To: Design office
From: Engineering manager
Subject: Kick-off, atmospheric plasma surface cleaner

Customers who glue, print or coat plastic, metal and glass parts need surfaces free of organic film seconds before the next step, without solvents. We will build them an atmospheric plasma jet cleaner: a mains generator feeding a torch through a flexible lead. A robot or a fixed bracket holds the torch. Plan for 500 a year.

**Performance**
- At least 800 W into the plasma; a treated band at least 6 mm wide at a 10 mm gap.
- 220 V, 50/60 Hz, from a 10 A socket, by an IEC 60320 C13 cord.
- Dry shop air by 8 mm tube, used at 2 to 3.5 bar, at most 60 l/min.

**Size and mass**
- Generator at most 240 wide, 650 deep and 470 mm high with all that sticks out, the lead aside.
- At most 25 kg complete, carried by hand from both sides.
- Torch within 60 x 60 x 350 mm including its lead connector, at most 2 kg. Customers' brackets have four M6 screws on 24 x 50 mm.
- Lead at least 2.2 m long. A 100 N pull on it must not load any wire or air connection.

**Use**
- Factory halls, -10 to 50 °C, two shifts a day, IP20. Customers extract the ozone.
- Knobs and buttons take a 50 N push.
- The line's controller starts the jet, can block it through a guard contact, and reads "running" and "alarm". If air or plasma fails, high voltage stops and the alarm comes within 5 s.
- Worn parts at the torch's tip are changed with hand spanners, the torch staying on its bracket.

**Safety**
- The torch body stays earthed if any one wire in the lead breaks.
- Stored voltage falls below 60 V within 10 s of losing the mains.

# The design

## What the numbers ask for

An arc in a small air jet holds about 2.5 kV (an estimate). With 0.36 A mean it takes 0.36 × 2,500 = 900 W, which leaves room over 800 W. Striking it across 2 mm of air needs about 8 kV, so the high-voltage side is insulated for 10 kV. At about 20 kg, each of two handles carries 100 N.

## Where to make 10 kV, and how to house it

| Choice | Taken | Rejected, and why |
|---|---|---|
| Frequency | 20 kHz bridge, ferrite transformer | 50 Hz iron: turns times core section grows 20,000/50 × 0.21/1.5 = 56 times, so a much heavier transformer to carry |
| Transformer's place | cabinet, with a high-voltage lead | in the torch: the core alone is 2 × 0.48 = 0.96 kg and 120 mm wide, against 60 mm allowed |
| Jet | fixed nozzle | rotating nozzle: a wider band than asked, but motor and bearings would share 60 mm with the live parts |
| Layout | power on the floor, control on a shelf | one level: the 350 mm shelf behind a 460 mm floor makes 810 mm, against 650 |
| Housing | folded sheet | moulded shell: a large tool for 500 a year, and no screening |

## Keeping the voltage inside the transformer

The primary has 26 turns and the secondary 4 × 130 = 520, so a 310 V bus gives 6.2 kV. A series choke rings with the capacitance of winding and lead to reach the strike. On a 30 mm core leg (707 mm²) the flux is 310/(4 × 20,000 × 26 × 0.000707) = 0.21 T, moderate for ferrite.

Four discs share the voltage, 2.5 kV each at 10 kV. Epoxy cast under vacuum closes them in: 3.5 mm inside their bobbin, 9.5 mm outside the wire and 7.5 mm at each end. The live post wears a silicone cap. The low post is earthed and stands 39 mm away, centre to centre.

## Making the arc strike in the right place

The electrode is 15 mm across in a 19 mm steel chamber, so the gap is 2 mm. Behind it an alumina sleeve with a 3.45 mm wall covers the earthed barrel and ends 2.5 mm short of the electrode's shoulder. The arc therefore starts at the shoulder. Air from six slanted holes spins it and carries it to a 4 mm throat.

A PTFE insulator carries the copper post that feeds the electrode. Its spigot laps 24 mm into the sleeve, and the cable plugs in 40 mm deep from the rear. The air fitting there is plastic, because the air passage leads to live metal.

Nozzle, barrel and electrode have spanner flats of 30, 36 and 13 mm. The post has flats of 11 mm, so a second spanner keeps torque out of the PTFE.

## Air that sets its own flow and reports faults

A 1.2 mm orifice (1.13 mm²) runs close to choked. At 3.5 bar it passes about 11.8 × 0.83 × 1.13 × 4.5 = 50 l/min, and at 2 bar about 33. Hose and torch then hold an estimated 0.75 to 1.45 bar behind it. One switch closes at 0.6 bar and another opens at 1.8 bar, so a lost hose and a kinked one both stop the voltage. Two sense turns on the core show whether there is an arc.

## A lead that pulls on nothing

A corrugated conduit takes the pull between two claw glands. Cable, wires and hose inside are cut 60 mm longer. Ribbed jaws grip the cable and wires at both ends, and clips hold the hose. The arc's return and the protective earth are separate wires on separate screws; the return is also earthed in the cabinet, so either one earths the torch.

## A cabinet that can be lifted by its covers

One folded sheet, 1.21 mm thick, forms floor, front and rear, and four welded angle rails join the ends. Each handle sits in a side cover, stiffened by a welded rib. Ten M4 screws pass the 100 N to the frame, and the cover's lower edge also hooks under the floor. A 100 x 70 mm nut plate behind the regulator and a 70 mm disc under the emergency stop spread a hand's push.

A 120 mm fan blows past the heat sink and transformer. The four transistors and the rectifier give 5 × 9 = 45 W. The fins have 0.144 m², which at 20 W/m²K means about 16 K above the air.

## Pieces, materials and processes at 500 a year

| Pieces | Material | Process, and what it asks |
|---|---|---|
| Chassis, rails, lid, covers, ribs, lead bracket, nut and stop plates | steel DC01 | laser cut, folded where not flat, powder coated; earth contacts masked |
| Shelf, sink brackets | galvanised DX51D | laser, fold; no coat needed |
| Regulator bracket | S235 | laser, fold, nickel plate |
| Torch block, rear plate | 6061-T6 | mill; left bare for earthing |
| Torch cover | stainless 304 | laser, fold, brush |
| Barrel, nozzle | stainless 304 | turn, mill flats; thread and seat in one chucking |
| Electrode; post | CuCr1Zr; copper ETP | turn, mill flats |
| Insulator | PTFE | turn, drill in a jig |
| Ceramic sleeve | alumina | press, fire, grind |
| Swirl ring, metering nipple, coil posts | brass C360 | turn; drill ring and nipple |
| Bobbins, choke discs | phenolic laminate | turn |
| Core saddles and clamps | G10 laminate | saw, drill; saddles also milled |
| Coil casting; post cap | epoxy; silicone | vacuum cast |
| Lead jaws, four a unit | PBT-GF30 | injection mould; ribbed grooves open at the parting face |
| Heat sink | 6063-T6 | saw from a finned profile, skim, tap |
| Boards | FR4 | etch, place, solder |
| Windings, with their film and tape | copper, polyester | wind |
| Core strap; serial plate; core pads | copper ETP; aluminium 5052-H32; EPDM | cut; strap also folded and tinned |

Bought: filter-regulator and gauge, solenoid valve, pressure switches, fittings, conduit and glands, fan, 24 V supply, mains filter, contactor, line choke, magnetic cores, semiconductors, panel controls, interlocks, handles and fasteners.

## Order of assembly

1. Press in nuts and studs, weld rails and plates, coat.
2. Fit the rear sockets, fan and valve train, then the finished transformer and power stage, from the side.
3. Fit the front controls; slide in the loaded shelf and wire it.
4. Screw on the regulator bracket, then raise the regulator through it.
5. Build the torch from insulator to nozzle.
6. Draw the lead through its conduit, connect and clamp both ends.
7. Test air, earth and insulation; close the covers.

## Verdict on each target

| Target | Result |
|---|---|
| 800 W | about 900 W estimated; to be tested |
| 6 mm band at 10 mm | to be tested |
| 220 V, 10 A, C13 cord | C14 inlet fitted; wired for 7.5 A; draw to be tested |
| 60 l/min | about 50 estimated; to be tested |
| 8 mm tube, 2 to 3.5 bar | met: push-in fitting for 8 mm; regulator sets 0.5 to 8.5 bar; low-air switch to be tested at 2 bar |
| 240 x 650 x 470 mm | met: 216 over the handles, 584 from gauge to stop button, 420 high |
| 25 kg, carried by hand | about 20 kg estimated; weight and lift to be tested |
| Torch 60 x 60 x 350 mm, 2 kg | met: 45 x 50 x 314; about 1.5 kg, to be weighed |
| Four M6 on 24 x 50 | met |
| Lead 2.2 m; 100 N pull | met: 2.5 m; pull to be tested |
| -10 to 50 °C, two shifts | to be tested |
| IP20 | met: widest slots 5 mm, at the fan, against 12.5 mm |
| 50 N push | to be tested |
| Line signals; 5 s | eight-way terminal fitted; timing to be tested |
| Tip changed with spanners | spanner work met, from the front; safety missed, as an open torch can still be live |
| Earth with one wire broken | met by the two wires |
| 60 V within 10 s | about 4 s estimated; to be tested |
| 500 a year | processes chosen for it, but not shown: hours per unit and capacity to be worked out |

Trade-offs, of which the first three stay open:

- The low-air switch has only about 0.15 bar of margin at the 2 bar setting. A spare torch fitting must keep its 1.7 mm bore, as this makes much of the back pressure. That pressure is an estimate: it must be measured at 2 bar, and the switch ordered with a lower point if the margin is not there.
- If the second spanner is forgotten, the PTFE carries the electrode's torque. Whether it bears 3 N m at cross pin and lock screw has to be worked out before release; if not, it needs a stronger hold.
- Several closings of the contactor in quick succession heat the charging thermistor, and the unit must then rest for some minutes. The guard contact opens the contactor too, so customers must be asked how often their lines block the jet, and the thermistor chosen to suit.
- Some air passes under the fins, which end 24 mm above the floor.

## An open torch can still be live

The torch has no contact that notices when it is open, so the line's controller can start the high voltage while a hand is at the electrode, unless someone has first opened the guard contact, latched the emergency stop, switched off the mains or pulled the plug. A safe change of the tip is therefore a need that the design misses. Before release the torch must get a contact that cuts the power as soon as nozzle or barrel is loosened. Three things have to be worked out: how it notices both threads, as the nozzle comes off without the barrel and reaches an estimated 300 °C; where it sits clear of the 10 kV; and how its two wires are held in the lead, as the three grooves of the jaws are taken. The model still lacks this contact.

design.py (build123d, millimetres) builds the pieces and their assembly, and ends with product, the parts list, where each made piece names the folder of its shop programs. Its other words: bodies: what moves as one, the first standing still; joins: how the copies of a body hold; joints: a tree, each at 0 in the pose drawn; stops: copies that meet at the end of a range; couples: gears, screws, belts and cables; springs: their two ends; order: each copy with the way it comes from, and how far; show: about six seconds of the product at work; yearly: how many are made in a year; spec: the ratings, loads, sizes and flows of such a product; drives: what moves each axis; tools: tool points with their payload; harnesses: wires and cables with their ends, holds and runs, cut to length. Part 1 of 5:

FILE: design.py
"""Atmospheric plasma jet surface cleaner: 1 kW generator cabinet, filter-regulator, lead and straight-jet torch."""
import math
from collections import namedtuple

from build123d import *


UP, DOWN, RIGHT, LEFT, FRONT, REAR = (0, 0, 1), (0, 0, -1), (1, 0, 0), (-1, 0, 0), (0, 1, 0), (0, -1, 0)
SIDES = (1, -1)
CUT = Mode.SUBTRACT

# Holes and threads
CLEAR = {2: 2.1, 3: 3.4, 4: 4.5, 5: 5.5}
CLINCH_HOLE = {3: 4.2, 4: 5.4}
G18, G14, G38 = 9.73, 13.16, 16.66  # ISO 228 pipe threads
PG21 = 28.3  # DIN 40430 conduit thread
PITCH = {2: 0.4, 3: 0.5, 4: 0.7, 5: 0.8, 6: 1, 8: 1.25, 10: 0.75, 12: 1, 14: 1, 16: 1, 22: 1, 24: 1.5, 33: 1.5, 42: 1.5,
         G18: 0.907, G14: 1.337, G38: 1.337, PG21: 1.588}
NUT_H, LOCK_NUT_H = {3: 2.4, 4: 3.2, 5: 4.7}, 5
TOOTHED_WASHER_T, SPRING_WASHER_T = {4: 0.5, 5: 0.6}, {3: 0.6, 5: 0.5}
LUG_T = 0.8

# Cabinet: the rear face lies at y = 0
WIDTH, DEPTH, HEIGHT = 210, 460, 420
FOOT_H, FOOT_TOP_D, FOOT_SOLE_D, FOOT_WEB = 20, 22, 17, 5
FOOT_X, FOOT_INSET = 82, 30
SHEET, BEND_R, SEAM = 1.21, 2, 0.5
POWDER, LID_PLAY, FRAME_HOLE = 0.2, 0.3, 5  # room for the coat, and for the scatter of folds and welds
FLANGE, SILL = 16, 20
RELIEF = 0.6  # the corners of the end panels stay open instead of being filled with weld and dressed
EDGE_R = BEND_R + SHEET
MID_Y = DEPTH / 2
FLOOR_Z = FOOT_H + SHEET
FRAME_X, FRAME_TOP = WIDTH / 2 - SHEET, HEIGHT - SHEET
RAIL_L = DEPTH - 2 * FLANGE
TOP_RAIL_W, TOP_RAIL_H = 20, 48  # it backs the side cover down to the handle's flange
SHELF_RAIL_W, SHELF_RAIL_H = 24, 25
COVER_L, SKIRT, COVER_RETURN = 453, 28, 11
COVER_SCREW_PITCH = 124
LID_SCREW_Z, UPPER_SCREW_Z, MIDDLE_SCREW_Z, LOWER_SCREW_Z = 403, 383, 215, 32
SCREW_ROW = [(k - 1.5) * COVER_SCREW_PITCH for k in range(4)]
SCREW_PAIR = SCREW_ROW[::3]
HANDLE_Z, HANDLE_CUT, HANDLE_R = 352, (98, 34), 8
HANDLE_FLANGE, HANDLE_T, HANDLE_SEAT, HANDLE_SCREW_PITCH = (132, 46), 3, 2, (116, 20)
HANDLE_SCREWS = [(s * HANDLE_SCREW_PITCH[0] / 2, t * HANDLE_SCREW_PITCH[1] / 2) for s in SIDES for t in SIDES]
COVER_RIB_L, COVER_RIB_LEG, COVER_RIB_Z, COVER_RIB_TOP, RIB_CHEEK_W = 400, 16, 318, 369, 30
SLOT_W = 4
SIDE_SLOT_L, SIDE_VENT_PITCH, SIDE_VENT_COUNT, SIDE_VENT_Z = 32, (46, 10), (6, 25), 192
FEET = [(s * FOOT_X, y) for y in (FOOT_INSET, DEPTH - FOOT_INSET) for s in SIDES]

# Rear panel, as (x, z)
REAR_VENTS, REAR_SLOT_L, REAR_VENT_PITCH, REAR_VENT_COUNT = (15, 118.5), 20, (50, 7), (3, 14)
GLAND_AT, GLAND_HOLE = (-72, 92), 28.8
UNION_AT, UNION_HOLE, UNION_OUT, UNION_IN = (-60, 54), 16.5, 13, 21
EARTH_POST_AT = (-6, 54)
INLET_AT, INLET_CUT, INLET_PITCH, INLET_FLANGE = (53, 54), (27.5, 20), 40, 3  # IEC 60320 C14
TERMINAL_AT, TERMINAL_CUT, TERMINAL_FLANGE = (76, 289), (12, 42), 3
TERMINAL_WAYS, TERMINAL_PITCH, TERMINAL_SCREW = 8, 5.08, (3.5, 25.5)
PLUG_SCREWS, PLUG_SEAT, PLUG_FACE, PLUG_ROW = [(-3.5, s * 23) for s in SIDES], 10.5, 15, -3
PLATE_AT, PLATE_SIZE, PLATE_T, PLATE_RIVET_PITCH = (-52, 400), (52, 13), 0.76, 46
OVAL_LABEL_AT, ROUND_LABEL_AT = (-88.5, 400), (-89, 382.5)
BRACKET_SCREW_PITCH, BRACKET_SCREW_Z = 40, 319
INLET_SCREWS = [(INLET_AT[0] + s * INLET_PITCH / 2, INLET_AT[1]) for s in SIDES]
TERMINAL_SCREWS = [(TERMINAL_AT[0] + TERMINAL_SCREW[0], TERMINAL_AT[1] + s * TERMINAL_SCREW[1]) for s in SIDES]
PLATE_RIVETS = [(PLATE_AT[0] + s * PLATE_RIVET_PITCH / 2, PLATE_AT[1]) for s in SIDES]
BRACKET_SCREWS = [(s * BRACKET_SCREW_PITCH / 2, BRACKET_SCREW_Z) for s in SIDES]

# Front panel, as (x, z)
FAN_AT, FAN_SIZE, FAN_T, FAN_PITCH, FAN_HOLE = (0, 95), 120, 38, 105, 112
GUARD_T, GUARD_SEAT, GUARD_LEDGE, MAT_T, MAT_COVER_T = 5.5, 1.5, 2.5, 5, 1.6
GRILLE_WIRE, GRILLE_PITCH, GRILLE_RINGS = 1.6, 7, 6
METER_AT, METER_HOLE, METER_STUD, METER_PIVOT = (0, 375), 49, (26, -18), -17
POT_AT, BUSH_HOLE = (0, 315), 10.5
START_AT, STOP_AT, LAMPS_AT, BUTTON_HOLE = (-60, 315), (60, 315), [(-60, 375), (60, 375)], 22.5  # IEC 60947-5-1
STOP_PLATE_D, STOP_PLATE_T = 70, 1.52
ROCKER_AT, ROCKER_CUT = (-60, 262), (22, 28)
FUSE_AT, FUSE_HOLE = (60, 262), 12.5
START_TRAVEL, STOP_TRAVEL, ROCKER_SWING, POT_SWING, METER_SWING = 3, 4, 24, 300, 90
FAN_SCREWS = [(FAN_AT[0] + s * FAN_PITCH / 2, FAN_AT[1] + t * FAN_PITCH / 2) for s in SIDES for t in SIDES]
METER_STUDS = [(METER_AT[0] + s * METER_STUD[0], METER_AT[1] + METER_STUD[1]) for s in SIDES]

# Filter-regulator: heights from its port axis
REG_STANDOFF, REG_Z, REG_W = 41, 272, 53
REG_BOTTOM, REG_TOP, BONNET_TOP, NECK_D, NECK_TOP, TOWER_TOP = -25.5, 21, 31, 42, 44, 70
KNOB_BOTTOM, KNOB_TOP, KNOB_LIFT, KNOB_TURNS, LOCK_TEETH = 47.5, 85.5, 3, 5, 12
BOWL_TOP, BOWL_RIM, BOWL_BOTTOM, GUARD_BOTTOM, GUARD_D = -14, -19, -97, -99, 44.4
BAYONET_D, BAYONET_W, BAYONET_H = 47, 10, 2.5
WINDOW_TOP, WINDOW_BOTTOM, WINDOW_W = -31, -79.5, 8
LATCH_W, LATCH_BOTTOM, LATCH_TRAVEL = 15.5, -46.5, 5
SEAT_Z, ELEMENT_BOTTOM, SPRING_BOTTOM, SPRING_TOP = -4, -47, 23.5, 56
DIAPHRAGM_D, DIAPHRAGM_T, DIAPHRAGM_SQUEEZE = 40, 2, 0.45
BONNET_SCREW_PITCH, VANE_SPIGOT = (34, 38), 3
GAUGE_D, GAUGE_L, DIAL_Z, GAUGE_ZERO, GAUGE_SWING = 39, 30.5, 26, 220, 270
REG_FITTING_L, COLLAR_L = 9.5, 3
BRACKET_T, BRACKET_R, BRACKET_W, BRACKET_H, BRACKET_NOSE_R, BRACKET_HOLE = 2.28, 2, 53, 22.5, 25, 42.5
NUT_PLATE, NUT_PLATE_T = (100, 70), 2.28

# Valve train on the floor
VALVE_AT, VALVE_SIZE, VALVE_PORT_Z = (-60, 120), (22, 40, 26), 14
VALVE_SEAT_Z, PLUNGER_L, VALVE_STROKE = 22.5, 24, 1.5
VALVE_HOLES = [(7, 14), (-7, -14)]
TEE_L, TEE_W, TEE_BRANCH, TEE_RISE, TEE_STUD, TEE_SOCKET, FITTING_L = 26, 14, 11, 13, 6.5, 8, 16
ORIFICE_D = 1.2  # meters 33 to 50 l/min at 2 to 3.5 kgf/cm2; hose and torch then hold 0.75 to 1.45 bar behind it
LOW_AIR_BAR, BLOCKED_AIR_BAR = 0.6, 1.8  # behind the orifice: less than 29 l/min or a hose that is off; a hose that is kinked
NIPPLE_FLATS, NIPPLE_L, NIPPLE_STUD, NIPPLE_RELIEF, NIPPLE_SOCKET = 17, 12, 9, 2.5, 7.5
NIPPLE_INLET, NIPPLE_OUTLET = (5, -4.5), (8.8, 1)  # drill, and the height where its full diameter ends
ELBOW_RISE, ELBOW_REACH, ELBOW_LEAN = 14, 18, 25
VALVE_SCREWS = [(VALVE_AT[0] + x, VALVE_AT[1] + y) for x, y in VALVE_HOLES]

# High-voltage transformer on an EC120 core
MAINS_AMPS, BUS_VOLTS, SWITCHING_HZ, OUTPUT_KV, PRIMARY_AMPS, SECONDARY_AMPS = 7.5, 310, 20000, 10, 9.1, 0.45
PRIMARY_TURNS, SECTION_TURNS, SENSE_TURNS, CHOKE_TURNS = 26, 130, 2, 30
TRANSFORMER_AT = (30, 140)
CORE_W, CORE_T, CORE_HALF, YOKE, WINDOW_D = 120, 30, 50.5, 15, 94
COIL_L, COIL_D, COIL_BORE, CHEEK = 70, 90, 49, 3
PRIMARY_BORE, PRIMARY_IN, PRIMARY_OUT, PRIMARY_CHEEK_D = 31, 34.5, 46, 48.7  # two layers of 2.8 litz and their wrap lie under the cheeks
LEAD_HOLE, LEAD_HOLES, LEAD_NOTCH = 3.5, [(s * 3, -19.5) for s in SIDES], (22, 10)
SECONDARY_BORE, SECONDARY_IN, SECONDARY_OUT, SECONDARY_CHEEK_D = 56, 60, 71, 72
SECTIONS, SECTION_W, CROSSOVER_W, CROSSOVER_FLOOR = 4, 10, 4, SECONDARY_IN / 2 + 0.1
WRAP_T, TAPE_T, TAPE_W = 1, 0.3, 25
SENSE_Z, SENSE_W, SENSE_BUILD = 28, 2.5, 1.2
STRAP_T, STRAP_R, STRAP_W, STRAP_H, STRAP_FOOT, STRAP_HOLE, STRAP_OFFSET = 0.46, 1, 12, 72, 19, 12, -38
TURRET_D, TURRET_TOP_D, TURRET_R = 20, 18, 58
CAP_WALL, CAP_SKIRT, CAP_ROOF, CAP_SOCKET_D, CAP_SOCKET_TOP, HOOD_W, HOOD_L, HOOD_Z = 3, 8, 12, 4.5, 20, 12, 30, 6
POST_L, POST_TAIL_D, POST_TAIL_L, POST_FLATS, POST_COLLAR_L = 42, 2.5, 9, 8, 7
POST_OUT = TURRET_R - SECONDARY_OUT / 2
POST_SEAT = POST_OUT + NUT_H[5]
SADDLE_L, SADDLE_H, SADDLE_LIP, SADDLE_SEAT, SADDLE_SCREW_PITCH = 150, 48, 3, CORE_W + 3, 110
CLAMP_T, CLAMP_SCREW_PITCH, PAD_T, TAP_DEPTH_M5 = 10, 136, 2, 14
SECTION_PITCH = SECTION_W + CHEEK
SECTION_Z = [(k - (SECTIONS - 1) / 2) * SECTION_PITCH for k in range(SECTIONS)]
POSTS_Z = (SECTION_Z[0], SECTION_Z[-1])
CORE_Z = FLOOR_Z + SADDLE_H + CORE_T / 2
YOKES_X = [TRANSFORMER_AT[0] + s * (CORE_HALF - YOKE / 2) for s in SIDES]
SADDLE_SCREWS = [(x, TRANSFORMER_AT[1] + s * SADDLE_SCREW_PITCH / 2) for x in YOKES_X for s in SIDES]
CLAMP_SCREWS = [(x, TRANSFORMER_AT[1] + s * CLAMP_SCREW_PITCH / 2) for x in YOKES_X for s in SIDES]

# Power stage: places from the middle of the heat sink's top
SINK_Y, SINK_TOP, SINK_W, SINK_L, SINK_BASE = 320, 95, 120, 180, 10
FIN_COUNT, FIN_H, FIN_ROOT, FIN_TIP = 10, 40, 3, 2
SINK_SCREW_PITCH, SINK_BRACKET_L, SINK_BRACKET_FOOT, SINK_BRACKET_TOP, SINK_STUD_X = 140, 170, 24, 98, 75
BOARD_T, BOARD_CORNER, SPACER_H, DEVICE_PAD_T = 1.6, 2, 12, 0.3
POWER_BOARD, POWER_BOARD_Y = (150, 156), 12
SPACERS = [(s * 52, POWER_BOARD_Y + t * 70) for s in SIDES for t in SIDES]
BRIDGE_Y, IGBT_PITCH = 10, (80, 36)
IGBTS = [(s * IGBT_PITCH[0] / 2, BRIDGE_Y + s * t * IGBT_PITCH[1] / 2, -s * 90) for s in SIDES for t in SIDES]  # x, y, turn
IGBT_T, IGBT_LEGS = 5, [(k * 5.45, -19) for k in (-1, 0, 1)]  # TO-247
RECTIFIER, RECTIFIER_T, RECTIFIER_LEGS = (0, 50, 180), 4.6, [(x, -18) for x in (-12.5, -2.5, 5, 12.5)]  # GBJ
LEG_HOLE, DRIVER_HOLE, BOARD_HOLE = 1.5, 7, 3.2
THERMOSTAT_AT, THERMOSTAT_PITCH, THERMOSTAT_EAR = (32, -79), 24, 0.6
THERMOSTAT_SCREWS = [(THERMOSTAT_AT[0] + s * THERMOSTAT_PITCH / 2, THERMOSTAT_AT[1]) for s in SIDES]
SINK_HOLES = [*SPACERS, *[(x, y) for x, y, _ in (*IGBTS, RECTIFIER)], *THERMOSTAT_SCREWS]
SINK_TAP_DEPTH, SINK_SCREW_DEPTH = 7, 10
SINK_STUDS = [(s * SINK_STUD_X, SINK_Y + t * SINK_SCREW_PITCH / 2) for s in SIDES for t in SIDES]

# Shelf and what it carries, as (x, y)
SHELF_Z, SHELF_W, SHELF_L, SHELF_LIP = 230, 200, 350, 12
SHELF_TOP = SHELF_Z + SHEET
SHELF_SCREW_X, SHELF_SCREW_PITCH = 90, 324
SUPPLY_AT, SUPPLY_SIZE, SUPPLY_PITCH = (-50, 125), (82, 99, 30), 55
BARRIER_WAYS, BARRIER_PITCH, BARRIER_Y, BARRIER_FOOT, BARRIER_Z = 5, 9.5, 42.5, 7, 17
BARRIER_W, BARRIER_WALL, BARRIER_TOP, BARRIER_LEDGE, BARRIER_CATCH, BARRIER_COVER_T = 12, 1.2, 22, 12, 0.5, 1
BARRIER_L = BARRIER_WAYS * BARRIER_PITCH + BARRIER_WALL
CONTROL_AT, CONTROL_BOARD, CONTROL_PITCH, STANDOFF_H = (49, 160), (90, 160), (80, 75), 10
DIN_AT, DIN_L, DIN_PITCH, DIN_W, DIN_H = (-36, 262), 90, 76, 35, 7.5  # EN 60715
CONTACTOR_W, RAIL_TERMINAL_W, END_CLAMP_W, RAIL_ROW_START = 18, 6, 8, -18
FILTER_AT, FILTER_SIZE, FILTER_PITCH, FILTER_EAR = (0, 366), (64, 50, 38), 76, 1
INTERLOCK_X, INTERLOCK_PITCH, INTERLOCK_H, INTERLOCK_PLUNGER_D = 72, 24, 12, 6
INTERLOCK_Y = MID_Y + 2 * SIDE_VENT_PITCH[0]  # the plungers bear on the web between two columns of vents
INTERLOCK_REACH = FRAME_X - INTERLOCK_X
LID_SWITCH_Y, LID_SWITCH_Z, LID_STANDOFF_H = 385, FRAME_TOP - INTERLOCK_REACH, 18
LINE_CHOKE_AT, LINE_CHOKE_CORE, LINE_CHOKE_COIL, LINE_CHOKE_PITCH, LINE_CHOKE_FOOT = (0, 310), (66, 33, 56), (44, 55, 33), 82, 1  # EI 66
LINE_COIL_TOP = (LINE_CHOKE_CORE[2] + LINE_CHOKE_COIL[2]) / 2
GROMMETS, GROMMET_HOLE, GROMMET_BORE = [(-50, 343), (63, 288)], 25, 19
CHOKE_AT, CHOKE_OUT, CHOKE_IN, CHOKE_H, CHOKE_BUILD = (-36, 200), 78, 49, 32, 3
CHOKE_DISC_D, CHOKE_DISC_T, CHOKE_SPIGOT = 66, 4, 4
CHOKE_STACK = CHOKE_H + 2 * (CHOKE_BUILD + CHOKE_DISC_T)
SHELF_SCREWS = [(s * SHELF_SCREW_X, MID_Y + t * SHELF_SCREW_PITCH / 2) for s in SIDES for t in SIDES]
SUPPLY_SCREWS = [(SUPPLY_AT[0], SUPPLY_AT[1] + s * SUPPLY_PITCH / 2) for s in SIDES]
CONTROL_HOLES = [(s * CONTROL_PITCH[0] / 2, k * CONTROL_PITCH[1]) for s in SIDES for k in (1, 0, -1)]
CONTROL_SCREWS = [(CONTROL_AT[0] + x, CONTROL_AT[1] + y) for x, y in CONTROL_HOLES]
DIN_SCREWS = [(DIN_AT[0] + s * DIN_PITCH / 2, DIN_AT[1]) for s in SIDES]
FILTER_SCREWS = [(FILTER_AT[0] + s * FILTER_PITCH / 2, FILTER_AT[1]) for s in SIDES]
INTERLOCK_SCREWS = [(s * INTERLOCK_X, INTERLOCK_Y + t * INTERLOCK_PITCH / 2) for s in SIDES for t in SIDES]
LID_STANDOFFS = [(FRAME_X, LID_SWITCH_Y + s * INTERLOCK_PITCH / 2, LID_SWITCH_Z) for s in SIDES]
LINE_CHOKE_STUDS = [(LINE_CHOKE_AT[0] + s * LINE_CHOKE_PITCH / 2, LINE_CHOKE_AT[1]) for s in SIDES]

# Tabs of the bought electrics, each in its unit's frame: places, root and tip along z, size along x and y
Tabs = namedtuple("Tabs", "places root tip size")
INLET_TABS = Tabs([(-7, -2), (7, -2), (0, 2)], -38, -46, (0.8, 4.8))  # live, neutral, earth
FUSE_TABS = Tabs([(-3.5, 0), (3.5, 0)], -28, -35, (0.5, 4.8))
ROCKER_TABS = Tabs([(s * 5.5, t * -6) for t in SIDES for s in SIDES], -18, -26, (0.8, 6.3))
FILTER_TABS = Tabs([(s * -24, t * 10) for s in SIDES for t in SIDES], FILTER_SIZE[2] + 3, FILTER_SIZE[2] + 11, (6.3, 0.8))
METER_TABS = Tabs([(10, 0), (-10, 0)], -32, -40, (0.8, 6.3))
LAMP_TABS = Tabs([(4, 0), (-4, 0)], -22, -29, (0.5, 2.8))
BUTTON_TABS = Tabs([(4, 0), (-4, 0)], -32, -39, (0.5, 2.8))
POT_TABS = Tabs([(k * 5, -10) for k in (-1, 0, 1)], -SHEET - 15, -SHEET - 21, (2.8, 0.5))
HEADER_TABS = Tabs([(0, ((TERMINAL_WAYS - 1) / 2 - k) * TERMINAL_PITCH) for k in range(TERMINAL_WAYS)], -10, -17, (2.8, 0.8))  # from the top
INTERLOCK_TABS = Tabs([(8, 4.5), (8, -4.5)], INTERLOCK_H, INTERLOCK_H + 7, (4.8, 0.5))
THERMOSTAT_TABS = Tabs([(4.5, 0), (-4.5, 0)], 11, 19, (0.5, 4.8))
PRESSURE_TABS = Tabs([(5, 0), (-5, 0)], 38, 46, (0.8, 6.3))
LINE_CHOKE_TABS = Tabs([(6, -22), (-6, -22)], LINE_COIL_TOP, LINE_COIL_TOP + 8, (0.8, 6.3))

# What holds the wiring
STRAP_AT = (TRANSFORMER_AT[0] - CORE_HALF, TRANSFORMER_AT[1] + STRAP_OFFSET)
EARTH_STUDS = [(20, 42), (-12, 42), (25, 210), (STRAP_AT[0] - STRAP_HOLE, STRAP_AT[1]), (-88, 110)]  # mains, shelf, secondary, core, torch
EARTH_SEATS = [(*at, FLOOR_Z + under) for at, under in zip(EARTH_STUDS, (LUG_T, LUG_T, LUG_T, STRAP_T, LUG_T))]
PILLAR_AT, PILLAR_H, PILLAR_THREAD, CLIP_T, CLIP_W, HOSE_GRIP_D = (-88, 140), 65, 12, 1.2, 10, 5.8
CLIP_REACH, CLIP_RISE, TORCH_CLIP_W = 10, CLIP_T + HOSE_GRIP_D / 2, 7
HV_CABLE_D, LEAD_WIRE_D, HV_GRIP_D, WIRE_GRIP_D = 6, 3.7, 5, 3.3
JAW_W, JAW_H, JAW_L, JAW_EAR_D, JAW_DRAFT, JAW_SCREW_PITCH = 23, 6, 20, 7, 1, 22
JAW_GROOVE_PITCH, JAW_FLARE, JAW_RIBS, JAW_RIB_PITCH, JAW_RIB_ROOT, JAW_RIB_CREST = 6.4, 1, 4, 4, 3.2, 1.4
JAW_GROOVES = {"cable": (0, HV_CABLE_D, HV_GRIP_D), "earth": (JAW_GROOVE_PITCH, LEAD_WIRE_D, WIRE_GRIP_D),
               "return": (-JAW_GROOVE_PITCH, LEAD_WIRE_D, WIRE_GRIP_D)}  # place, diameter, and diameter over the ribs
LEAD_BRACKET_T, LEAD_BRACKET_W, LEAD_BRACKET_L, LEAD_BRACKET_REACH, LEAD_BRACKET_SEAT = 1.52, 40, 55, 23, 45
TIE_MOUNT_W, TIE_MOUNT_H, MAINS_RUN_X, MAINS_RISER_X, EARTH_RISER_X = 15, 4.5, 93, 72, -10
MAINS_TIES_Y = (105, *[MID_Y + y for y in SCREW_ROW[1:3]], 390)  # the middle two keep the mains off the tips of the cover screws
TIE_MOUNTS = {  # what it is stuck on, where, the way it faces and the way of its bundle
    **{f"floor {k}": ("Chassis-1", (MAINS_RUN_X, y, FLOOR_Z), UP, FRONT) for k, y in enumerate(MAINS_TIES_Y, 1)},
    **{f"riser {k}": ("Chassis-1", (MAINS_RISER_X, DEPTH - SHEET, z), REAR, UP) for k, z in enumerate((80, 180), 1)},
    "rocker feed": ("Chassis-1", (0, DEPTH - SHEET, 212), REAR, LEFT),
    "panel right": ("Chassis-1", (30, DEPTH - SHEET, 290), REAR, UP),
    "panel left": ("Chassis-1", (-28, DEPTH - SHEET, 340), REAR, LEFT),
    **{f"earth {k}": ("Chassis-1", (EARTH_RISER_X, SHEET, z), FRONT, UP) for k, z in enumerate((95, 195), 1)},
    "rear panel": ("Chassis-1", (-25, SHEET, 272), FRONT, RIGHT),
    "sense riser": ("Chassis-1", (45, SHEET, 195), FRONT, UP),
    "left saddle": ("Core saddle-2", (YOKES_X[1] - YOKE / 2, 188, 58), LEFT, FRONT),
    "right saddle": ("Core saddle-1", (YOKES_X[0] - YOKE / 2, 207, 58), LEFT, DOWN),
    "clamp bar": ("Core clamp-2", (YOKES_X[1], 88, CORE_Z + CORE_T / 2 + PAD_T + CLAMP_T), UP, LEFT),
    "under rear": ("Shelf-1", (-68, 95, SHELF_Z), DOWN, REAR),
    "under front": ("Shelf-1", (52, 372, SHELF_Z), DOWN, FRONT),
    "left rail": ("Shelf rail-2", (SHEET - FRAME_X, 355, 214), RIGHT, FRONT),
    "deck earth": ("Shelf-1", (-5, 205, SHELF_TOP), UP, FRONT),
    "deck drive": ("Shelf-1", (GROMMETS[1][0], 264, SHELF_TOP), UP, FRONT),
    "deck middle": ("Shelf-1", (28, 285, SHELF_TOP), UP, FRONT),
    "deck left": ("Shelf-1", (-25, 316, SHELF_TOP), UP, LEFT),
    "deck front": ("Shelf-1", (55, 368, SHELF_TOP), UP, FRONT),
    "supply side": ("Auxiliary supply-1", (SUPPLY_AT[0] + SUPPLY_SIZE[0] / 2, 100, 252), RIGHT, FRONT),
    "filter top": ("Mains filter-1", (FILTER_AT[0], 383, SHELF_TOP + FILTER_SIZE[2]), UP, LEFT),
    "filter right": ("Mains filter-1", (FILTER_AT[0] + FILTER_SIZE[0] / 2, 382, 260), RIGHT, UP),
    "filter side": ("Mains filter-1", (FILTER_AT[0] - FILTER_SIZE[0] / 2, 352, 260), LEFT, DOWN)}

# Torch: z runs along its axis from the rear face to the tip, y is up
TORCH_AT, TORCH_YAW = (3, 8), 4
TORCH_W, TORCH_ABOVE, TORCH_BELOW, TORCH_EDGE = 40, 22, 28, 1
TORCH_COVER_T, TORCH_COVER_R, TORCH_COVER_L, TORCH_COVER_PLAY = 0.76, 1, 130, 0.14
BLOCK_X, BLOCK_TOP = TORCH_W / 2 - TORCH_COVER_T - TORCH_COVER_PLAY, TORCH_ABOVE - TORCH_COVER_T
TORCH_SCREW_Y, TORCH_SCREW_Z, TORCH_SCREW_DEPTH = -13, (5, 125), 6
REAR_PLATE_T, REAR_SCREW_DEPTH, REAR_SCREWS = 10, 13, [(s * 12.5, -23) for s in SIDES]
POCKET_W, POCKET_FLOOR, POCKET_R, POCKET_END, BLOCK_END = 30, -13, 5, 110, 160
MOUNT_PITCH, MOUNT_Z, MOUNT_DEPTH = (24, 50), 60, 9
TORCH_EARTHS = [(s * 10, POCKET_FLOOR, 96) for s in SIDES]  # protective earth and arc return
JAW_Z, JAW_SCREW_DEPTH = 45, 9.5
LOCK_Z, LOCK_SCREW_D, LOCK_SCREW_L, LOCK_SEAT_D, LOCK_SEAT_R = 134, 6, 16, 6.2, 11
TORCH_BORE, COLLAR_BORE, COLLAR_Z, SLIP = 28, 31.5, 122, 0.1
BARREL_THREAD, BARREL_Z, BARREL_D, BARREL_END, BARREL_FLATS, BARREL_FLATS_Z = 33, 144, 38, 260, 36, (208, 224)
THREAD_SPARE = 3  # a tapped hole goes so much further than what is screwed in
CERAMIC_Z, CERAMIC_L, CERAMIC_BORE, CERAMIC_EDGE, CHAMBER_D = 156, 62, 21, 0.4, 19
CERAMIC_MOUTH, CERAMIC_LEAD_IN, SPIGOT_D, SPIGOT_END = 22, 1.5, 20.6, 180
CERAMIC_PLAY, COLLAR_PLAY = 0.6, 0.5  # the barrel seats on the block alone, hot or cold
NOZZLE_THREAD, NOZZLE_SPIGOT, NOZZLE_D, NOZZLE_FLATS, NOZZLE_RIM, NOZZLE_GRIP = 24, 10, 34, 30, 2, 11
TIP_Z, TIP_D, THROAT_D, THROAT_L, FUNNEL_ANGLE = 286, 12, 4, 4, 60
AIR_R, AIR_D, AIR_END, AIR_OUT_R, AIR_OUT_D, AIR_OUT_START = 8.5, 5, 153, 6.4, 3, 151  # two holes that meet
TORCH_PORT, TORCH_PORT_DEPTH, TORCH_FITTING_STUD, TORCH_FITTING_L, TORCH_FITTING_BORE = 6, 14, 12, 16, 1.7
CONDUCTOR_Z, CONDUCTOR_BORE, CONDUCTOR_PRESS, CONDUCTOR_COLLAR_D = 150, 6.8, 0.08, 9.5
CONDUCTOR_HEAD_Z, CONDUCTOR_HEAD_D, CONDUCTOR_FLATS = 183, 14, 11
BULLET_D, BULLET_L, CROSS_PIN_D, CROSS_PIN_L, CROSS_PIN_Z = 4, 15, 4, 18, 175  # 4 mm sprung bullet plug, ISO 2338 pin
SWIRL_Z, SWIRL_T, SWIRL_HOLES, SWIRL_HOLE_D, SWIRL_R, SWIRL_ANGLE = 190, 6, 6, 1.4, 8.2, 40
ELECTRODE_D, ELECTRODE_L, ELECTRODE_TIP_R, ELECTRODE_CONE = 15, 35, 2.5, 60  # the arc strikes over 2 mm to the barrel
ELECTRODE_THREAD, ELECTRODE_STUD, ELECTRODE_FLATS, ELECTRODE_FLATS_L = 8, 10, 13, 8
SEAL_CORD, SEAL_DEPTH, SEAL_GROOVE_W, SEAL_Z, CERAMIC_SEAL_Z = 1.5, 1.15, 2, 149, 162
MOUNT_HOLES = [(s * MOUNT_PITCH[0] / 2, MOUNT_Z + t * MOUNT_PITCH[1] / 2) for s in SIDES for t in SIDES]

# Lead: centre line of the conduit between its glands
CONDUIT_D, CONDUIT_ROOT_D, CONDUIT_BORE = 28.5, 25, 23
RIB_PITCH, GROOVE_MOUTH, GROOVE_FLOOR = 4, 1.6, 1
GLAND_D, GLAND_L, GLAND_SOCKET = 36.5, 28, 16
LEAD_SPARE = 60  # cable, wires and hose are so much longer than the conduit, which takes every pull on the torch
LEAD_WAY = [
    (-38, -91, 82), (10, -111, 56), (51, -122, 36), (95, -143, 22), (148, -159, 18), (203, -151, 25), (253, -113, 44),
    (284, -70, 78), (290, -61, 119), (259, -68, 173), (200, -66, 206), (143, -54, 195), (118, -39, 165), (117, -17, 127),
    (131, 20, 96), (152, 67, 63), (208, 74, 23), (254, 43, 15), (286, 10, 19), (303, -34, 39), (311, -81, 75),
    (294, -97, 132), (258, -99, 177), (216, -100, 212), (164, -76, 232), (136, -26, 220), (126, 19, 187), (136, 52, 142),
    (165, 63, 94), (202, 47, 53), (239, 9, 30), (275, -40, 24), (298, -91, 45), (292, -115, 88), (265, -116, 131),
    (225, -113, 165), (186, -116, 202), (143, -117, 236), (103, -110, 272), (71, -104, 312), (43, -101, 357), (19, -83, 410)]
TIE_AT, TIE_TILT, TIE_W, TIE_T = (291, -85, 70), (10, 15, 0), 3.6, 1.2
TIE_LOOP = [(4.5, -37.5), (-7, -32.5), (-13.5, -21), (-20, -9.5), (-24.5, 2.5), (-23.5, 15.5), (-18.5, 27), (-7, 33), (6, 31.5),
            (19, 30.5), (31, 26.5), (36, 14.5), (33.5, 2), (28.5, -10), (23.5, -22.5), (16.5, -33)]

# Link tube and earth lead
LINK_WAY = [(57, -42, 267), (72, -45, 250), (80, -50, 224), (79, -55, 196), (67, -60, 167), (46, -63, 137), (20, -63, 112),
            (-6, -62, 92), (-28, -60, 76), (-51, -46, 60)]
HANK_AT, HANK_RADII, HANK_OUT, HANK_TIES = (13.5, 123), (39, 46.5), 10, (0, 105)
HANK_STRANDS = [(1.9, -1.9, 0.5), (-1.9, -1.9, -5), (-1.9, 1.9, 3), (1.9, 1.9, 0)]  # outward, toward the viewer, bulge
EARTH_LUG_AT, EARTH_LUG_LEAN, POST_LUG_ANGLE = (51, 156), 16, 55
HANK_ENTRY = [7, -6, 72]


# ---------------------------------------------------------------- places

def facing(origin, way):
    """A place whose z points along way."""
    return Plane(origin, z_dir=way).location


def on_rear(x, z, out=0):
    return Plane((x, -out, z), x_dir=RIGHT, z_dir=REAR).location


def in_rear(x, z):
    return Plane((x, SHEET, z), x_dir=LEFT, z_dir=FRONT).location


def on_front(x, z, out=0):
    return Plane((x, DEPTH + out, z), x_dir=LEFT, z_dir=FRONT).location


def in_front(x, z, behind=0):
    return Plane((x, DEPTH - SHEET - behind, z), x_dir=RIGHT, z_dir=REAR).location


def on_side(side, z=0):
    """A right-hand piece drawn about the middle of the cabinet, or the same piece turned round to the left."""
    return Location((0, MID_Y, z), (0, 0, 90 - 90 * side))


def on_hank(angle):
    """On the coiled earth lead, anticlockwise from its lowest point: x outward, y away from the panel, z along the wire."""
    sin, cos = math.sin(math.radians(angle)), math.cos(math.radians(angle))
    return Plane((HANK_AT[0] + HANK_RADII[0] * sin, -HANK_OUT, HANK_AT[1] - HANK_RADII[1] * cos), x_dir=(sin, 0, -cos),
                 z_dir=(-cos, 0, -sin)).location


def point(place, x=0, y=0, z=0):
    return [round(v, 3) for v in (place * Pos(x, y, z)).position]


REG = Pos(0, -REG_STANDOFF, REG_Z)
GAUGE = on_rear(0, REG_Z, REG_STANDOFF + REG_W / 2)
VALVE = Pos(*VALVE_AT, FLOOR_Z)
VALVE_OUTLET = VALVE * Pos(0, VALVE_SIZE[1] / 2, VALVE_PORT_Z)
TEES = [VALVE_OUTLET * Pos(0, NIPPLE_L + k * TEE_L) for k in range(2)]
COIL = Plane((*TRANSFORMER_AT, CORE_Z), x_dir=FRONT, z_dir=RIGHT).location
SINK = Pos(0, SINK_Y, SINK_TOP)
SUPPLY, FILTER = Pos(*SUPPLY_AT, SHELF_TOP), Pos(*FILTER_AT, SHELF_TOP)
LEAD_BRACKET, HOSE_CLIP = Pos(GLAND_AT[0], SHEET, GLAND_AT[1]), Pos(*PILLAR_AT, FLOOR_Z + PILLAR_H)
DIN = Pos(*DIN_AT, SHELF_TOP + DIN_H)
CHOKE = Pos(*CHOKE_AT, SHELF_Z - CHOKE_STACK / 2)
JET = Vector(FRONT).rotate(Axis.Z, TORCH_YAW)
ACROSS = Vector(LEFT).rotate(Axis.Z, TORCH_YAW)
TORCH = Plane((*TORCH_AT, HEIGHT + TORCH_BELOW), x_dir=ACROSS, z_dir=JET).location
EARTH_LUG = on_rear(*EARTH_LUG_AT, HANK_OUT + 2) * Rot(0, 0, EARTH_LUG_LEAN)
FLIP = Rot(180, 0, 0)


# ---------------------------------------------------------------- features

def rod(d, z0, z1, at=(0, 0), mode=Mode.ADD):
    """A round boss or hole along z."""
    with Locations((*at, (z0 + z1) / 2)):
        Cylinder(d / 2, abs(z1 - z0), mode=mode)


def drill(d, start, way, depth, mode=CUT):
    """A hole, or a boss, from start along way."""
    with Locations(facing(start, way)):
        Cylinder(d / 2, depth, align=(Align.CENTER, Align.CENTER, Align.MIN), mode=mode)


def blind_hole(d, start, way, depth):
    """A hole that ends in the drill's point."""
    drill(d, start, way, depth)
    with Locations(facing(Vector(start) + Vector(way) * depth, way)):
        Cone(d / 2, 0, 0.3 * d, align=(Align.CENTER, Align.CENTER, Align.MIN), mode=CUT)


def slab(w, h, z0, z1, at=(0, 0), mode=Mode.ADD):
    """A block or pocket, w along x and h along y."""
    with Locations((*at, (z0 + z1) / 2)):
        Box(w, h, abs(z1 - z0), mode=mode)


def tabs(row):
    for at in row.places:
        slab(*row.size, row.root, row.tip, at)


def outline(plane, *corners):
    with BuildSketch() as sketch:
        with BuildLine():
            Polyline(*corners, close=True)
        make_face()
    return plane * sketch.sketch


def turned(*corners):
    """Half a section through the z axis, from (diameter, z) corners."""
    return outline(Plane.XZ, *[(d / 2, z) for d, z in corners])


def flats(across, z, sides=6):
    with BuildSketch(Plane.XY.offset(z)) as sketch:
        RegularPolygon(across / 2, sides, major_radius=False, rotation=0 if sides == 6 else 180 / sides)
    return sketch.sketch


def rounded(w, h, r, z=0):
    with BuildSketch(Plane.XY.offset(z)) as sketch:
        RectangleRounded(w, h, r)
    return sketch.sketch


def cut_out(size, r):
    """A panel opening that has this size once it is coated."""
    RectangleRounded(*(side + POWDER for side in size), r)


def folded(plane, *corners, t=SHEET, r=BEND_R):
    """The section of a folded sheet, from the corners of its outer face, taken anticlockwise."""
    outer = [Vector(c) for c in corners]
    normals = [(b - a).normalized().rotate(Axis.Z, 90) for a, b in zip(outer, outer[1:])]
    shifts = [normals[0], *(a + b for a, b in zip(normals, normals[1:])), normals[-1]]
    inner = [p + s * t for p, s in zip(outer, shifts)]
    with BuildSketch() as sketch:
        Polygon(*outer, *inner[::-1], align=None)
        for face, radius in ((inner, r), (outer, r + t)):
            fillet([sketch.vertices().sort_by_distance(corner)[0] for corner in face[1:-1]], radius)
    return plane * sketch.sketch


def lead_line():
    """The conduit's centre line, from the floor of the cabinet gland's socket to that of the torch gland."""
    start, end = Vector(GLAND_AT[0], -GLAND_L, GLAND_AT[1]), TORCH.position - JET * GLAND_L
    with BuildLine() as line:
        Line(start + Vector(FRONT) * GLAND_SOCKET, start)
        Spline(start, *LEAD_WAY, end, tangents=(REAR, JET), tangent_scalars=(1, 1))
        Line(end, end + JET * GLAND_SOCKET)
    return line.wire()


# ---------------------------------------------------------------- cabinet

def make_chassis():
    """Floor, rear panel and front panel in one folded sheet."""
    corner = EDGE_R + RELIEF
    with BuildPart() as chassis:
        extrude(folded(Plane.YZ, (FLANGE, FRAME_TOP), (0, FRAME_TOP), (0, FOOT_H), (DEPTH, FOOT_H), (DEPTH, FRAME_TOP),
                       (DEPTH - FLANGE, FRAME_TOP)), FRAME_X - corner, both=True)
        for y, s in ((0, 1), (DEPTH, -1)):
            extrude(folded(Plane.XY.offset(FOOT_H + corner), (-s * FRAME_X, y + s * FLANGE), (-s * FRAME_X, y), (s * FRAME_X, y),
                           (s * FRAME_X, y + s * FLANGE)), FRAME_TOP - FOOT_H - 2 * corner, dir=UP)
        extrude(folded(Plane.XZ.offset(-MID_Y), (-FRAME_X, FOOT_H + SILL), (-FRAME_X, FOOT_H), (FRAME_X, FOOT_H),
                       (FRAME_X, FOOT_H + SILL)), RAIL_L / 2 - SEAM, both=True)
        extrude(Plane.XZ * rear_openings(), SHEET, dir=FRONT, mode=CUT)
        extrude(Plane.XZ.offset(-DEPTH) * front_openings(), SHEET, dir=REAR, mode=CUT)
        extrude(Plane.XY.offset(FOOT_H) * floor_openings(), SHEET, dir=UP, mode=CUT)
        for y in SCREW_ROW:
            drill(CLINCH_HOLE[4], (FRAME_X, MID_Y + y, LOWER_SCREW_Z), LEFT, WIDTH)
    return chassis.part


def rear_openings():
    with BuildSketch() as openings:
        with Locations(REAR_VENTS), GridLocations(*REAR_VENT_PITCH, *REAR_VENT_COUNT):
            SlotOverall(REAR_SLOT_L, SLOT_W)
        for places, d in (([GLAND_AT], GLAND_HOLE), ([UNION_AT], UNION_HOLE), ([EARTH_POST_AT], CLEAR[5]), (PLATE_RIVETS, CLEAR[2] + POWDER),
                          (INLET_SCREWS + TERMINAL_SCREWS, CLINCH_HOLE[3]), (BRACKET_SCREWS, FRAME_HOLE)):
            with Locations(*places):
                Circle(d / 2)
        for place, size in ((INLET_AT, INLET_CUT), (TERMINAL_AT, TERMINAL_CUT)):
            with Locations(place):
                cut_out(size, 1)
    return openings.sketch


def front_openings():
    with BuildSketch() as openings:
        for places, d in (([FAN_AT], FAN_HOLE), (FAN_SCREWS, CLEAR[4]), ([METER_AT], METER_HOLE), (METER_STUDS, CLEAR[3]),
                          ([POT_AT], BUSH_HOLE), ([START_AT, STOP_AT, *LAMPS_AT], BUTTON_HOLE), ([FUSE_AT], FUSE_HOLE)):
            with Locations(*places):
                Circle(d / 2)
        with Locations(ROCKER_AT):
            cut_out(ROCKER_CUT, 1)
    return openings.sketch


def floor_openings():
    with BuildSketch() as openings:
        for places, d in ((FEET, CLINCH_HOLE[4]), ([*VALVE_SCREWS, PILLAR_AT], CLEAR[4]), (SADDLE_SCREWS, CLEAR[5]),
                          (SINK_STUDS + EARTH_STUDS, 4)):
            with Locations(*places):
                Circle(d / 2)
    return openings.sketch


def make_top_rail():
    with BuildPart() as rail:
        extrude(folded(Plane.XZ, (FRAME_X, FRAME_TOP - TOP_RAIL_H), (FRAME_X, FRAME_TOP), (FRAME_X - TOP_RAIL_W, FRAME_TOP)),
                RAIL_L / 2, both=True)
        with Locations(*[facing((FRAME_X, y, z), RIGHT) for y in SCREW_ROW for z in (LID_SCREW_Z, UPPER_SCREW_Z)]):
            Hole(CLINCH_HOLE[4] / 2, SHEET)
        with Locations(*[facing((x, y - MID_Y, z), RIGHT) for x, y, z in LID_STANDOFFS]):
            Hole(CLINCH_HOLE[3] / 2, SHEET)
    return rail.part


def make_shelf_rail():
    with BuildPart() as rail:
        extrude(folded(Plane.XZ, (FRAME_X, SHELF_Z - SHELF_RAIL_H), (FRAME_X, SHELF_Z), (FRAME_X - SHELF_RAIL_W, SHELF_Z)),
                RAIL_L / 2, both=True)
        with Locations(*[facing((FRAME_X, y, MIDDLE_SCREW_Z), RIGHT) for y in SCREW_PAIR],
                       *[(SHELF_SCREW_X, s * SHELF_SCREW_PITCH / 2, SHELF_Z) for s in SIDES]):
            Hole(CLINCH_HOLE[4] / 2, SHEET)
    return rail.part


def make_lid():
    half = WIDTH / 2 + LID_PLAY
    with BuildPart() as lid:
        extrude(folded(Plane.XZ, (half, HEIGHT - SKIRT), (half, HEIGHT), (-half, HEIGHT), (-half, HEIGHT - SKIRT)), COVER_L / 2, both=True)
        for y in SCREW_ROW:
            drill(FRAME_HOLE, (half, y, LID_SCREW_Z), LEFT, 2 * half)
    return lid.part


def make_side_cover():
    bottom = FOOT_H - SEAM - SHEET
    with BuildPart() as cover:
        extrude(folded(Plane.XZ, (WIDTH / 2 - COVER_RETURN, bottom), (WIDTH / 2, bottom), (WIDTH / 2, HEIGHT - SKIRT - SEAM)), COVER_L / 2, both=True)
        with BuildSketch(Plane.YZ.offset(FRAME_X)):
            with Locations((0, SIDE_VENT_Z)), GridLocations(*SIDE_VENT_PITCH, *SIDE_VENT_COUNT):
                SlotOverall(SIDE_SLOT_L, SLOT_W)
            with Locations((0, HANDLE_Z)):
                cut_out(HANDLE_CUT, HANDLE_R)
                with Locations(*HANDLE_SCREWS):
                    Circle(FRAME_HOLE / 2)
            with Locations(*[(y, z) for y in SCREW_ROW for z in (LOWER_SCREW_Z, UPPER_SCREW_Z)], *[(y, MIDDLE_SCREW_Z) for y in SCREW_PAIR]):
                Circle(FRAME_HOLE / 2)
        extrude(amount=SHEET, mode=CUT)
    return cover.part

def make_cover_rib():  # stiffens the side cover under its handle; its two cheeks carry the handle's nuts
    inner, foot = HANDLE_CUT[0] / 2 + 2, COVER_RIB_Z + COVER_RIB_LEG
    outer = inner + RIB_CHEEK_W
    with BuildPart() as rib:
        extrude(folded(Plane.XZ, (FRAME_X - COVER_RIB_LEG, COVER_RIB_Z), (FRAME_X, COVER_RIB_Z), (FRAME_X, COVER_RIB_Z + COVER_RIB_LEG)),
                COVER_RIB_L / 2, both=True)
        for s in SIDES:
            extrude(outline(Plane.YZ.offset(FRAME_X), (s * inner, foot), (s * (outer + COVER_RIB_TOP - foot), foot), (s * outer, COVER_RIB_TOP),
                            (s * inner, COVER_RIB_TOP)), SHEET, dir=LEFT)
        with Locations(*[facing((FRAME_X, y, HANDLE_Z + z), RIGHT) for y, z in HANDLE_SCREWS]):
            Hole(CLINCH_HOLE[4] / 2, SHEET)
    return rib.part


def make_shelf():
    rear, front = MID_Y - SHELF_L / 2, MID_Y + SHELF_L / 2
    with BuildPart() as shelf:
        extrude(folded(Plane.YZ, (rear, SHELF_LIP), (rear, 0), (front, 0), (front, SHELF_LIP)), SHELF_W / 2, both=True)
        for places, d in ((SHELF_SCREWS, FRAME_HOLE), (SUPPLY_SCREWS, CLEAR[3]), ([CHOKE_AT], CLEAR[5]), (GROMMETS, GROMMET_HOLE),
                          (CONTROL_SCREWS + INTERLOCK_SCREWS, CLINCH_HOLE[3]), (DIN_SCREWS + FILTER_SCREWS, CLINCH_HOLE[4]), (LINE_CHOKE_STUDS, 4)):
            with Locations(*places):
                Hole(d / 2)
    return shelf.part


def make_serial_plate():
    with BuildPart() as plate:
        extrude(rounded(*PLATE_SIZE, 1), PLATE_T)
        with GridLocations(PLATE_RIVET_PITCH, 0, 2, 1):
            Hole(CLEAR[2] / 2)
    return plate.part


def make_regulator_bracket():
    """About the regulator's axis; its underside lies on the bonnet."""
    with BuildPart() as bracket:
        extrude(folded(Plane.YZ, (BRACKET_NOSE_R, 0), (REG_STANDOFF, 0), (REG_STANDOFF, BRACKET_H), t=BRACKET_T, r=BRACKET_R),
                BRACKET_W / 2, both=True)
        fillet(bracket.edges().filter_by(Axis.Y).group_by(Axis.Z)[-1], 3)
        with BuildSketch():
            Polygon((-BRACKET_NOSE_R, 0), (BRACKET_NOSE_R, 0), (BRACKET_W / 2, BRACKET_NOSE_R), (-BRACKET_W / 2, BRACKET_NOSE_R), align=None)
            Circle(BRACKET_NOSE_R)
            Circle(BRACKET_HOLE / 2, mode=CUT)
        extrude(amount=BRACKET_T)
        for x, z in BRACKET_SCREWS:
            drill(CLEAR[4], (x, REG_STANDOFF, z - REG_Z - BONNET_TOP), REAR, BRACKET_T)
    return bracket.part


def make_nut_plate():  # spreads the moment of the regulator over the rear panel
    with BuildPart() as plate:
        extrude(rounded(*NUT_PLATE, 8), NUT_PLATE_T)
        with GridLocations(BRACKET_SCREW_PITCH, 0, 2, 1):
            Hole(CLINCH_HOLE[4] / 2)
    return plate.part


def make_lead_bracket():
    """About the axis of the cabinet's gland; its long leg carries the jaws."""
    back = LEAD_BRACKET_REACH + LEAD_BRACKET_T
    with BuildPart() as bracket:
        extrude(folded(Plane.XY, (-LEAD_BRACKET_W / 2, 0), (back, 0), (back, LEAD_BRACKET_L), t=LEAD_BRACKET_T), LEAD_BRACKET_W / 2, both=True)
        fillet(bracket.edges().filter_by(Axis.X).group_by(Axis.Y)[-1] + bracket.edges().filter_by(Axis.Y).group_by(Axis.X)[0], 4)
        drill(GLAND_HOLE + SEAM, (0, 0, 0), FRONT, LEAD_BRACKET_T)
        for s in SIDES:
            drill(CLINCH_HOLE[3], (back, LEAD_BRACKET_SEAT, s * JAW_SCREW_PITCH / 2), LEFT, LEAD_BRACKET_T)
    return bracket.part


def make_stop_plate():  # the yellow ground of ISO 13850; it spreads a blow on the emergency stop over the front panel
    with BuildPart() as plate:
        rod(STOP_PLATE_D, 0, STOP_PLATE_T)
        Hole(BUTTON_HOLE / 2)
    return plate.part


def make_metering_nipple():
    """G1/4 to G1/8, ISO 228. The orifice runs choked, so the regulator's pressure sets the flow."""
    root, cone = G14 - 2, 1 / (2 * math.tan(math.radians(118 / 2)))
    with BuildPart() as nipple:
        extrude(flats(NIPPLE_FLATS, 0), NIPPLE_L)
        revolve(turned((0, 0), (root, 0), (root, -NIPPLE_RELIEF), (G14, -NIPPLE_RELIEF), (G14, 1 - NIPPLE_STUD), (root, -NIPPLE_STUD),
                       (0, -NIPPLE_STUD)), Axis.Z)
        for (d, floor), mouth, s in zip((NIPPLE_INLET, NIPPLE_OUTLET), (-NIPPLE_STUD, NIPPLE_L), SIDES):
            revolve(turned((0, mouth), (d, mouth), (d, floor), (0, floor + s * d * cone)), Axis.Z, mode=CUT)
        rod(G18, NIPPLE_L - NIPPLE_SOCKET, NIPPLE_L, mode=CUT)
        Hole(ORIFICE_D / 2)
    return nipple.part


# ---------------------------------------------------------------- torch

def torch_section(z):
    """The outline of block and rear plate, inside the cover."""
    with BuildSketch(Plane.XY.offset(z)) as section:
        with Locations((0, -TORCH_BELOW)):
            Rectangle(2 * BLOCK_X, TORCH_BELOW + BLOCK_TOP, align=(Align.CENTER, Align.MIN))
        chamfer(section.vertices().group_by(Axis.Y)[-1], TORCH_EDGE)
    return section.sketch


def make_torch_block():
    with BuildPart() as block:
        extrude(torch_section(REAR_PLATE_T), BLOCK_END - REAR_PLATE_T)
        with BuildSketch(Plane.XZ.offset(-POCKET_FLOOR)):  # wiring chamber
            RectangleRounded(POCKET_W, POCKET_END, POCKET_R, align=(Align.CENTER, Align.MIN))
        extrude(amount=POCKET_FLOOR - TORCH_ABOVE, mode=CUT)
        rod(TORCH_BORE, POCKET_END - POCKET_R, COLLAR_Z, mode=CUT)
        rod(COLLAR_BORE, COLLAR_Z, BLOCK_END, mode=CUT)
        rod(BARREL_THREAD, BARREL_Z - THREAD_SPARE, BLOCK_END, mode=CUT)
        for x, y in REAR_SCREWS:
            drill(5, (x, y, REAR_PLATE_T), UP, REAR_SCREW_DEPTH)
        for s in SIDES:
            drill(3, (s * BLOCK_X, TORCH_SCREW_Y, TORCH_SCREW_Z[1]), (-s, 0, 0), TORCH_SCREW_DEPTH)
        for x, z in MOUNT_HOLES:  # M6 for the user's bracket
            drill(6, (x, -TORCH_BELOW, z), FRONT, MOUNT_DEPTH)
        for at in TORCH_EARTHS:
            drill(4, at, REAR, MOUNT_DEPTH)
        for s in SIDES:
            drill(3, (s * JAW_SCREW_PITCH / 2, POCKET_FLOOR, JAW_Z), REAR, JAW_SCREW_DEPTH)
        drill(LOCK_SCREW_D, (0, -TORCH_BELOW, LOCK_Z), FRONT, TORCH_BELOW)
    return block.part


def make_torch_rear_plate():
    with BuildPart() as plate:
        extrude(torch_section(0), REAR_PLATE_T)
        Hole(PG21 / 2)
        with Locations(*REAR_SCREWS):
            Hole(CLEAR[5] / 2)
        for s in SIDES:
            drill(3, (s * BLOCK_X, TORCH_SCREW_Y, TORCH_SCREW_Z[0]), (-s, 0, 0), TORCH_SCREW_DEPTH)
    return plate.part


def make_torch_cover():
    half, hem = TORCH_W / 2, SEAM - TORCH_BELOW
    with BuildPart() as cover:
        extrude(folded(Plane.XY, (half, hem), (half, TORCH_ABOVE), (-half, TORCH_ABOVE), (-half, hem), t=TORCH_COVER_T, r=TORCH_COVER_R),
                TORCH_COVER_L, dir=UP)
        for z in TORCH_SCREW_Z:
            drill(CLEAR[3], (half, TORCH_SCREW_Y, z), LEFT, TORCH_W)
    return cover.part


def jaw_groove(d, grip):
    """Half the section of a ribbed groove with flared mouths."""
    rib = ((d, -JAW_RIB_ROOT), (grip, -JAW_RIB_CREST), (grip, JAW_RIB_CREST), (d, JAW_RIB_ROOT))
    ribs = [(across, (k - (JAW_RIBS - 1) / 2) * JAW_RIB_PITCH + w / 2) for k in range(JAW_RIBS) for across, w in rib]
    mouth = [(d, JAW_L / 2 - JAW_FLARE), (d + JAW_FLARE, JAW_L / 2), (0, JAW_L / 2)]
    return turned(*[(across, -z) for across, z in mouth[::-1]], *ribs, *mouth)


def lead_jaw_blank():
    with BuildPart() as blank:
        with BuildSketch(Plane((0, 0, 0), x_dir=RIGHT, z_dir=FRONT)):
            RectangleRounded(JAW_W, JAW_L, 1)
            SlotCenterToCenter(JAW_SCREW_PITCH, JAW_EAR_D)
        extrude(amount=JAW_H, taper=JAW_DRAFT)
        for s in SIDES:
            drill(CLEAR[3], (s * JAW_SCREW_PITCH / 2, 0, 0), FRONT, JAW_H)
    return blank.part


def make_lead_jaw():
    """Two of them shut face to face at each end of the lead; cable and wires have a groove each, and the hose passes outside."""
    blank = lead_jaw_blank()
    with BuildPart() as jaw:
        add(blank)
        for x, d, grip in JAW_GROOVES.values():
            revolve(Pos(x, 0) * jaw_groove(d, grip), Axis((x, 0, 0), UP), mode=CUT)
    return jaw.part
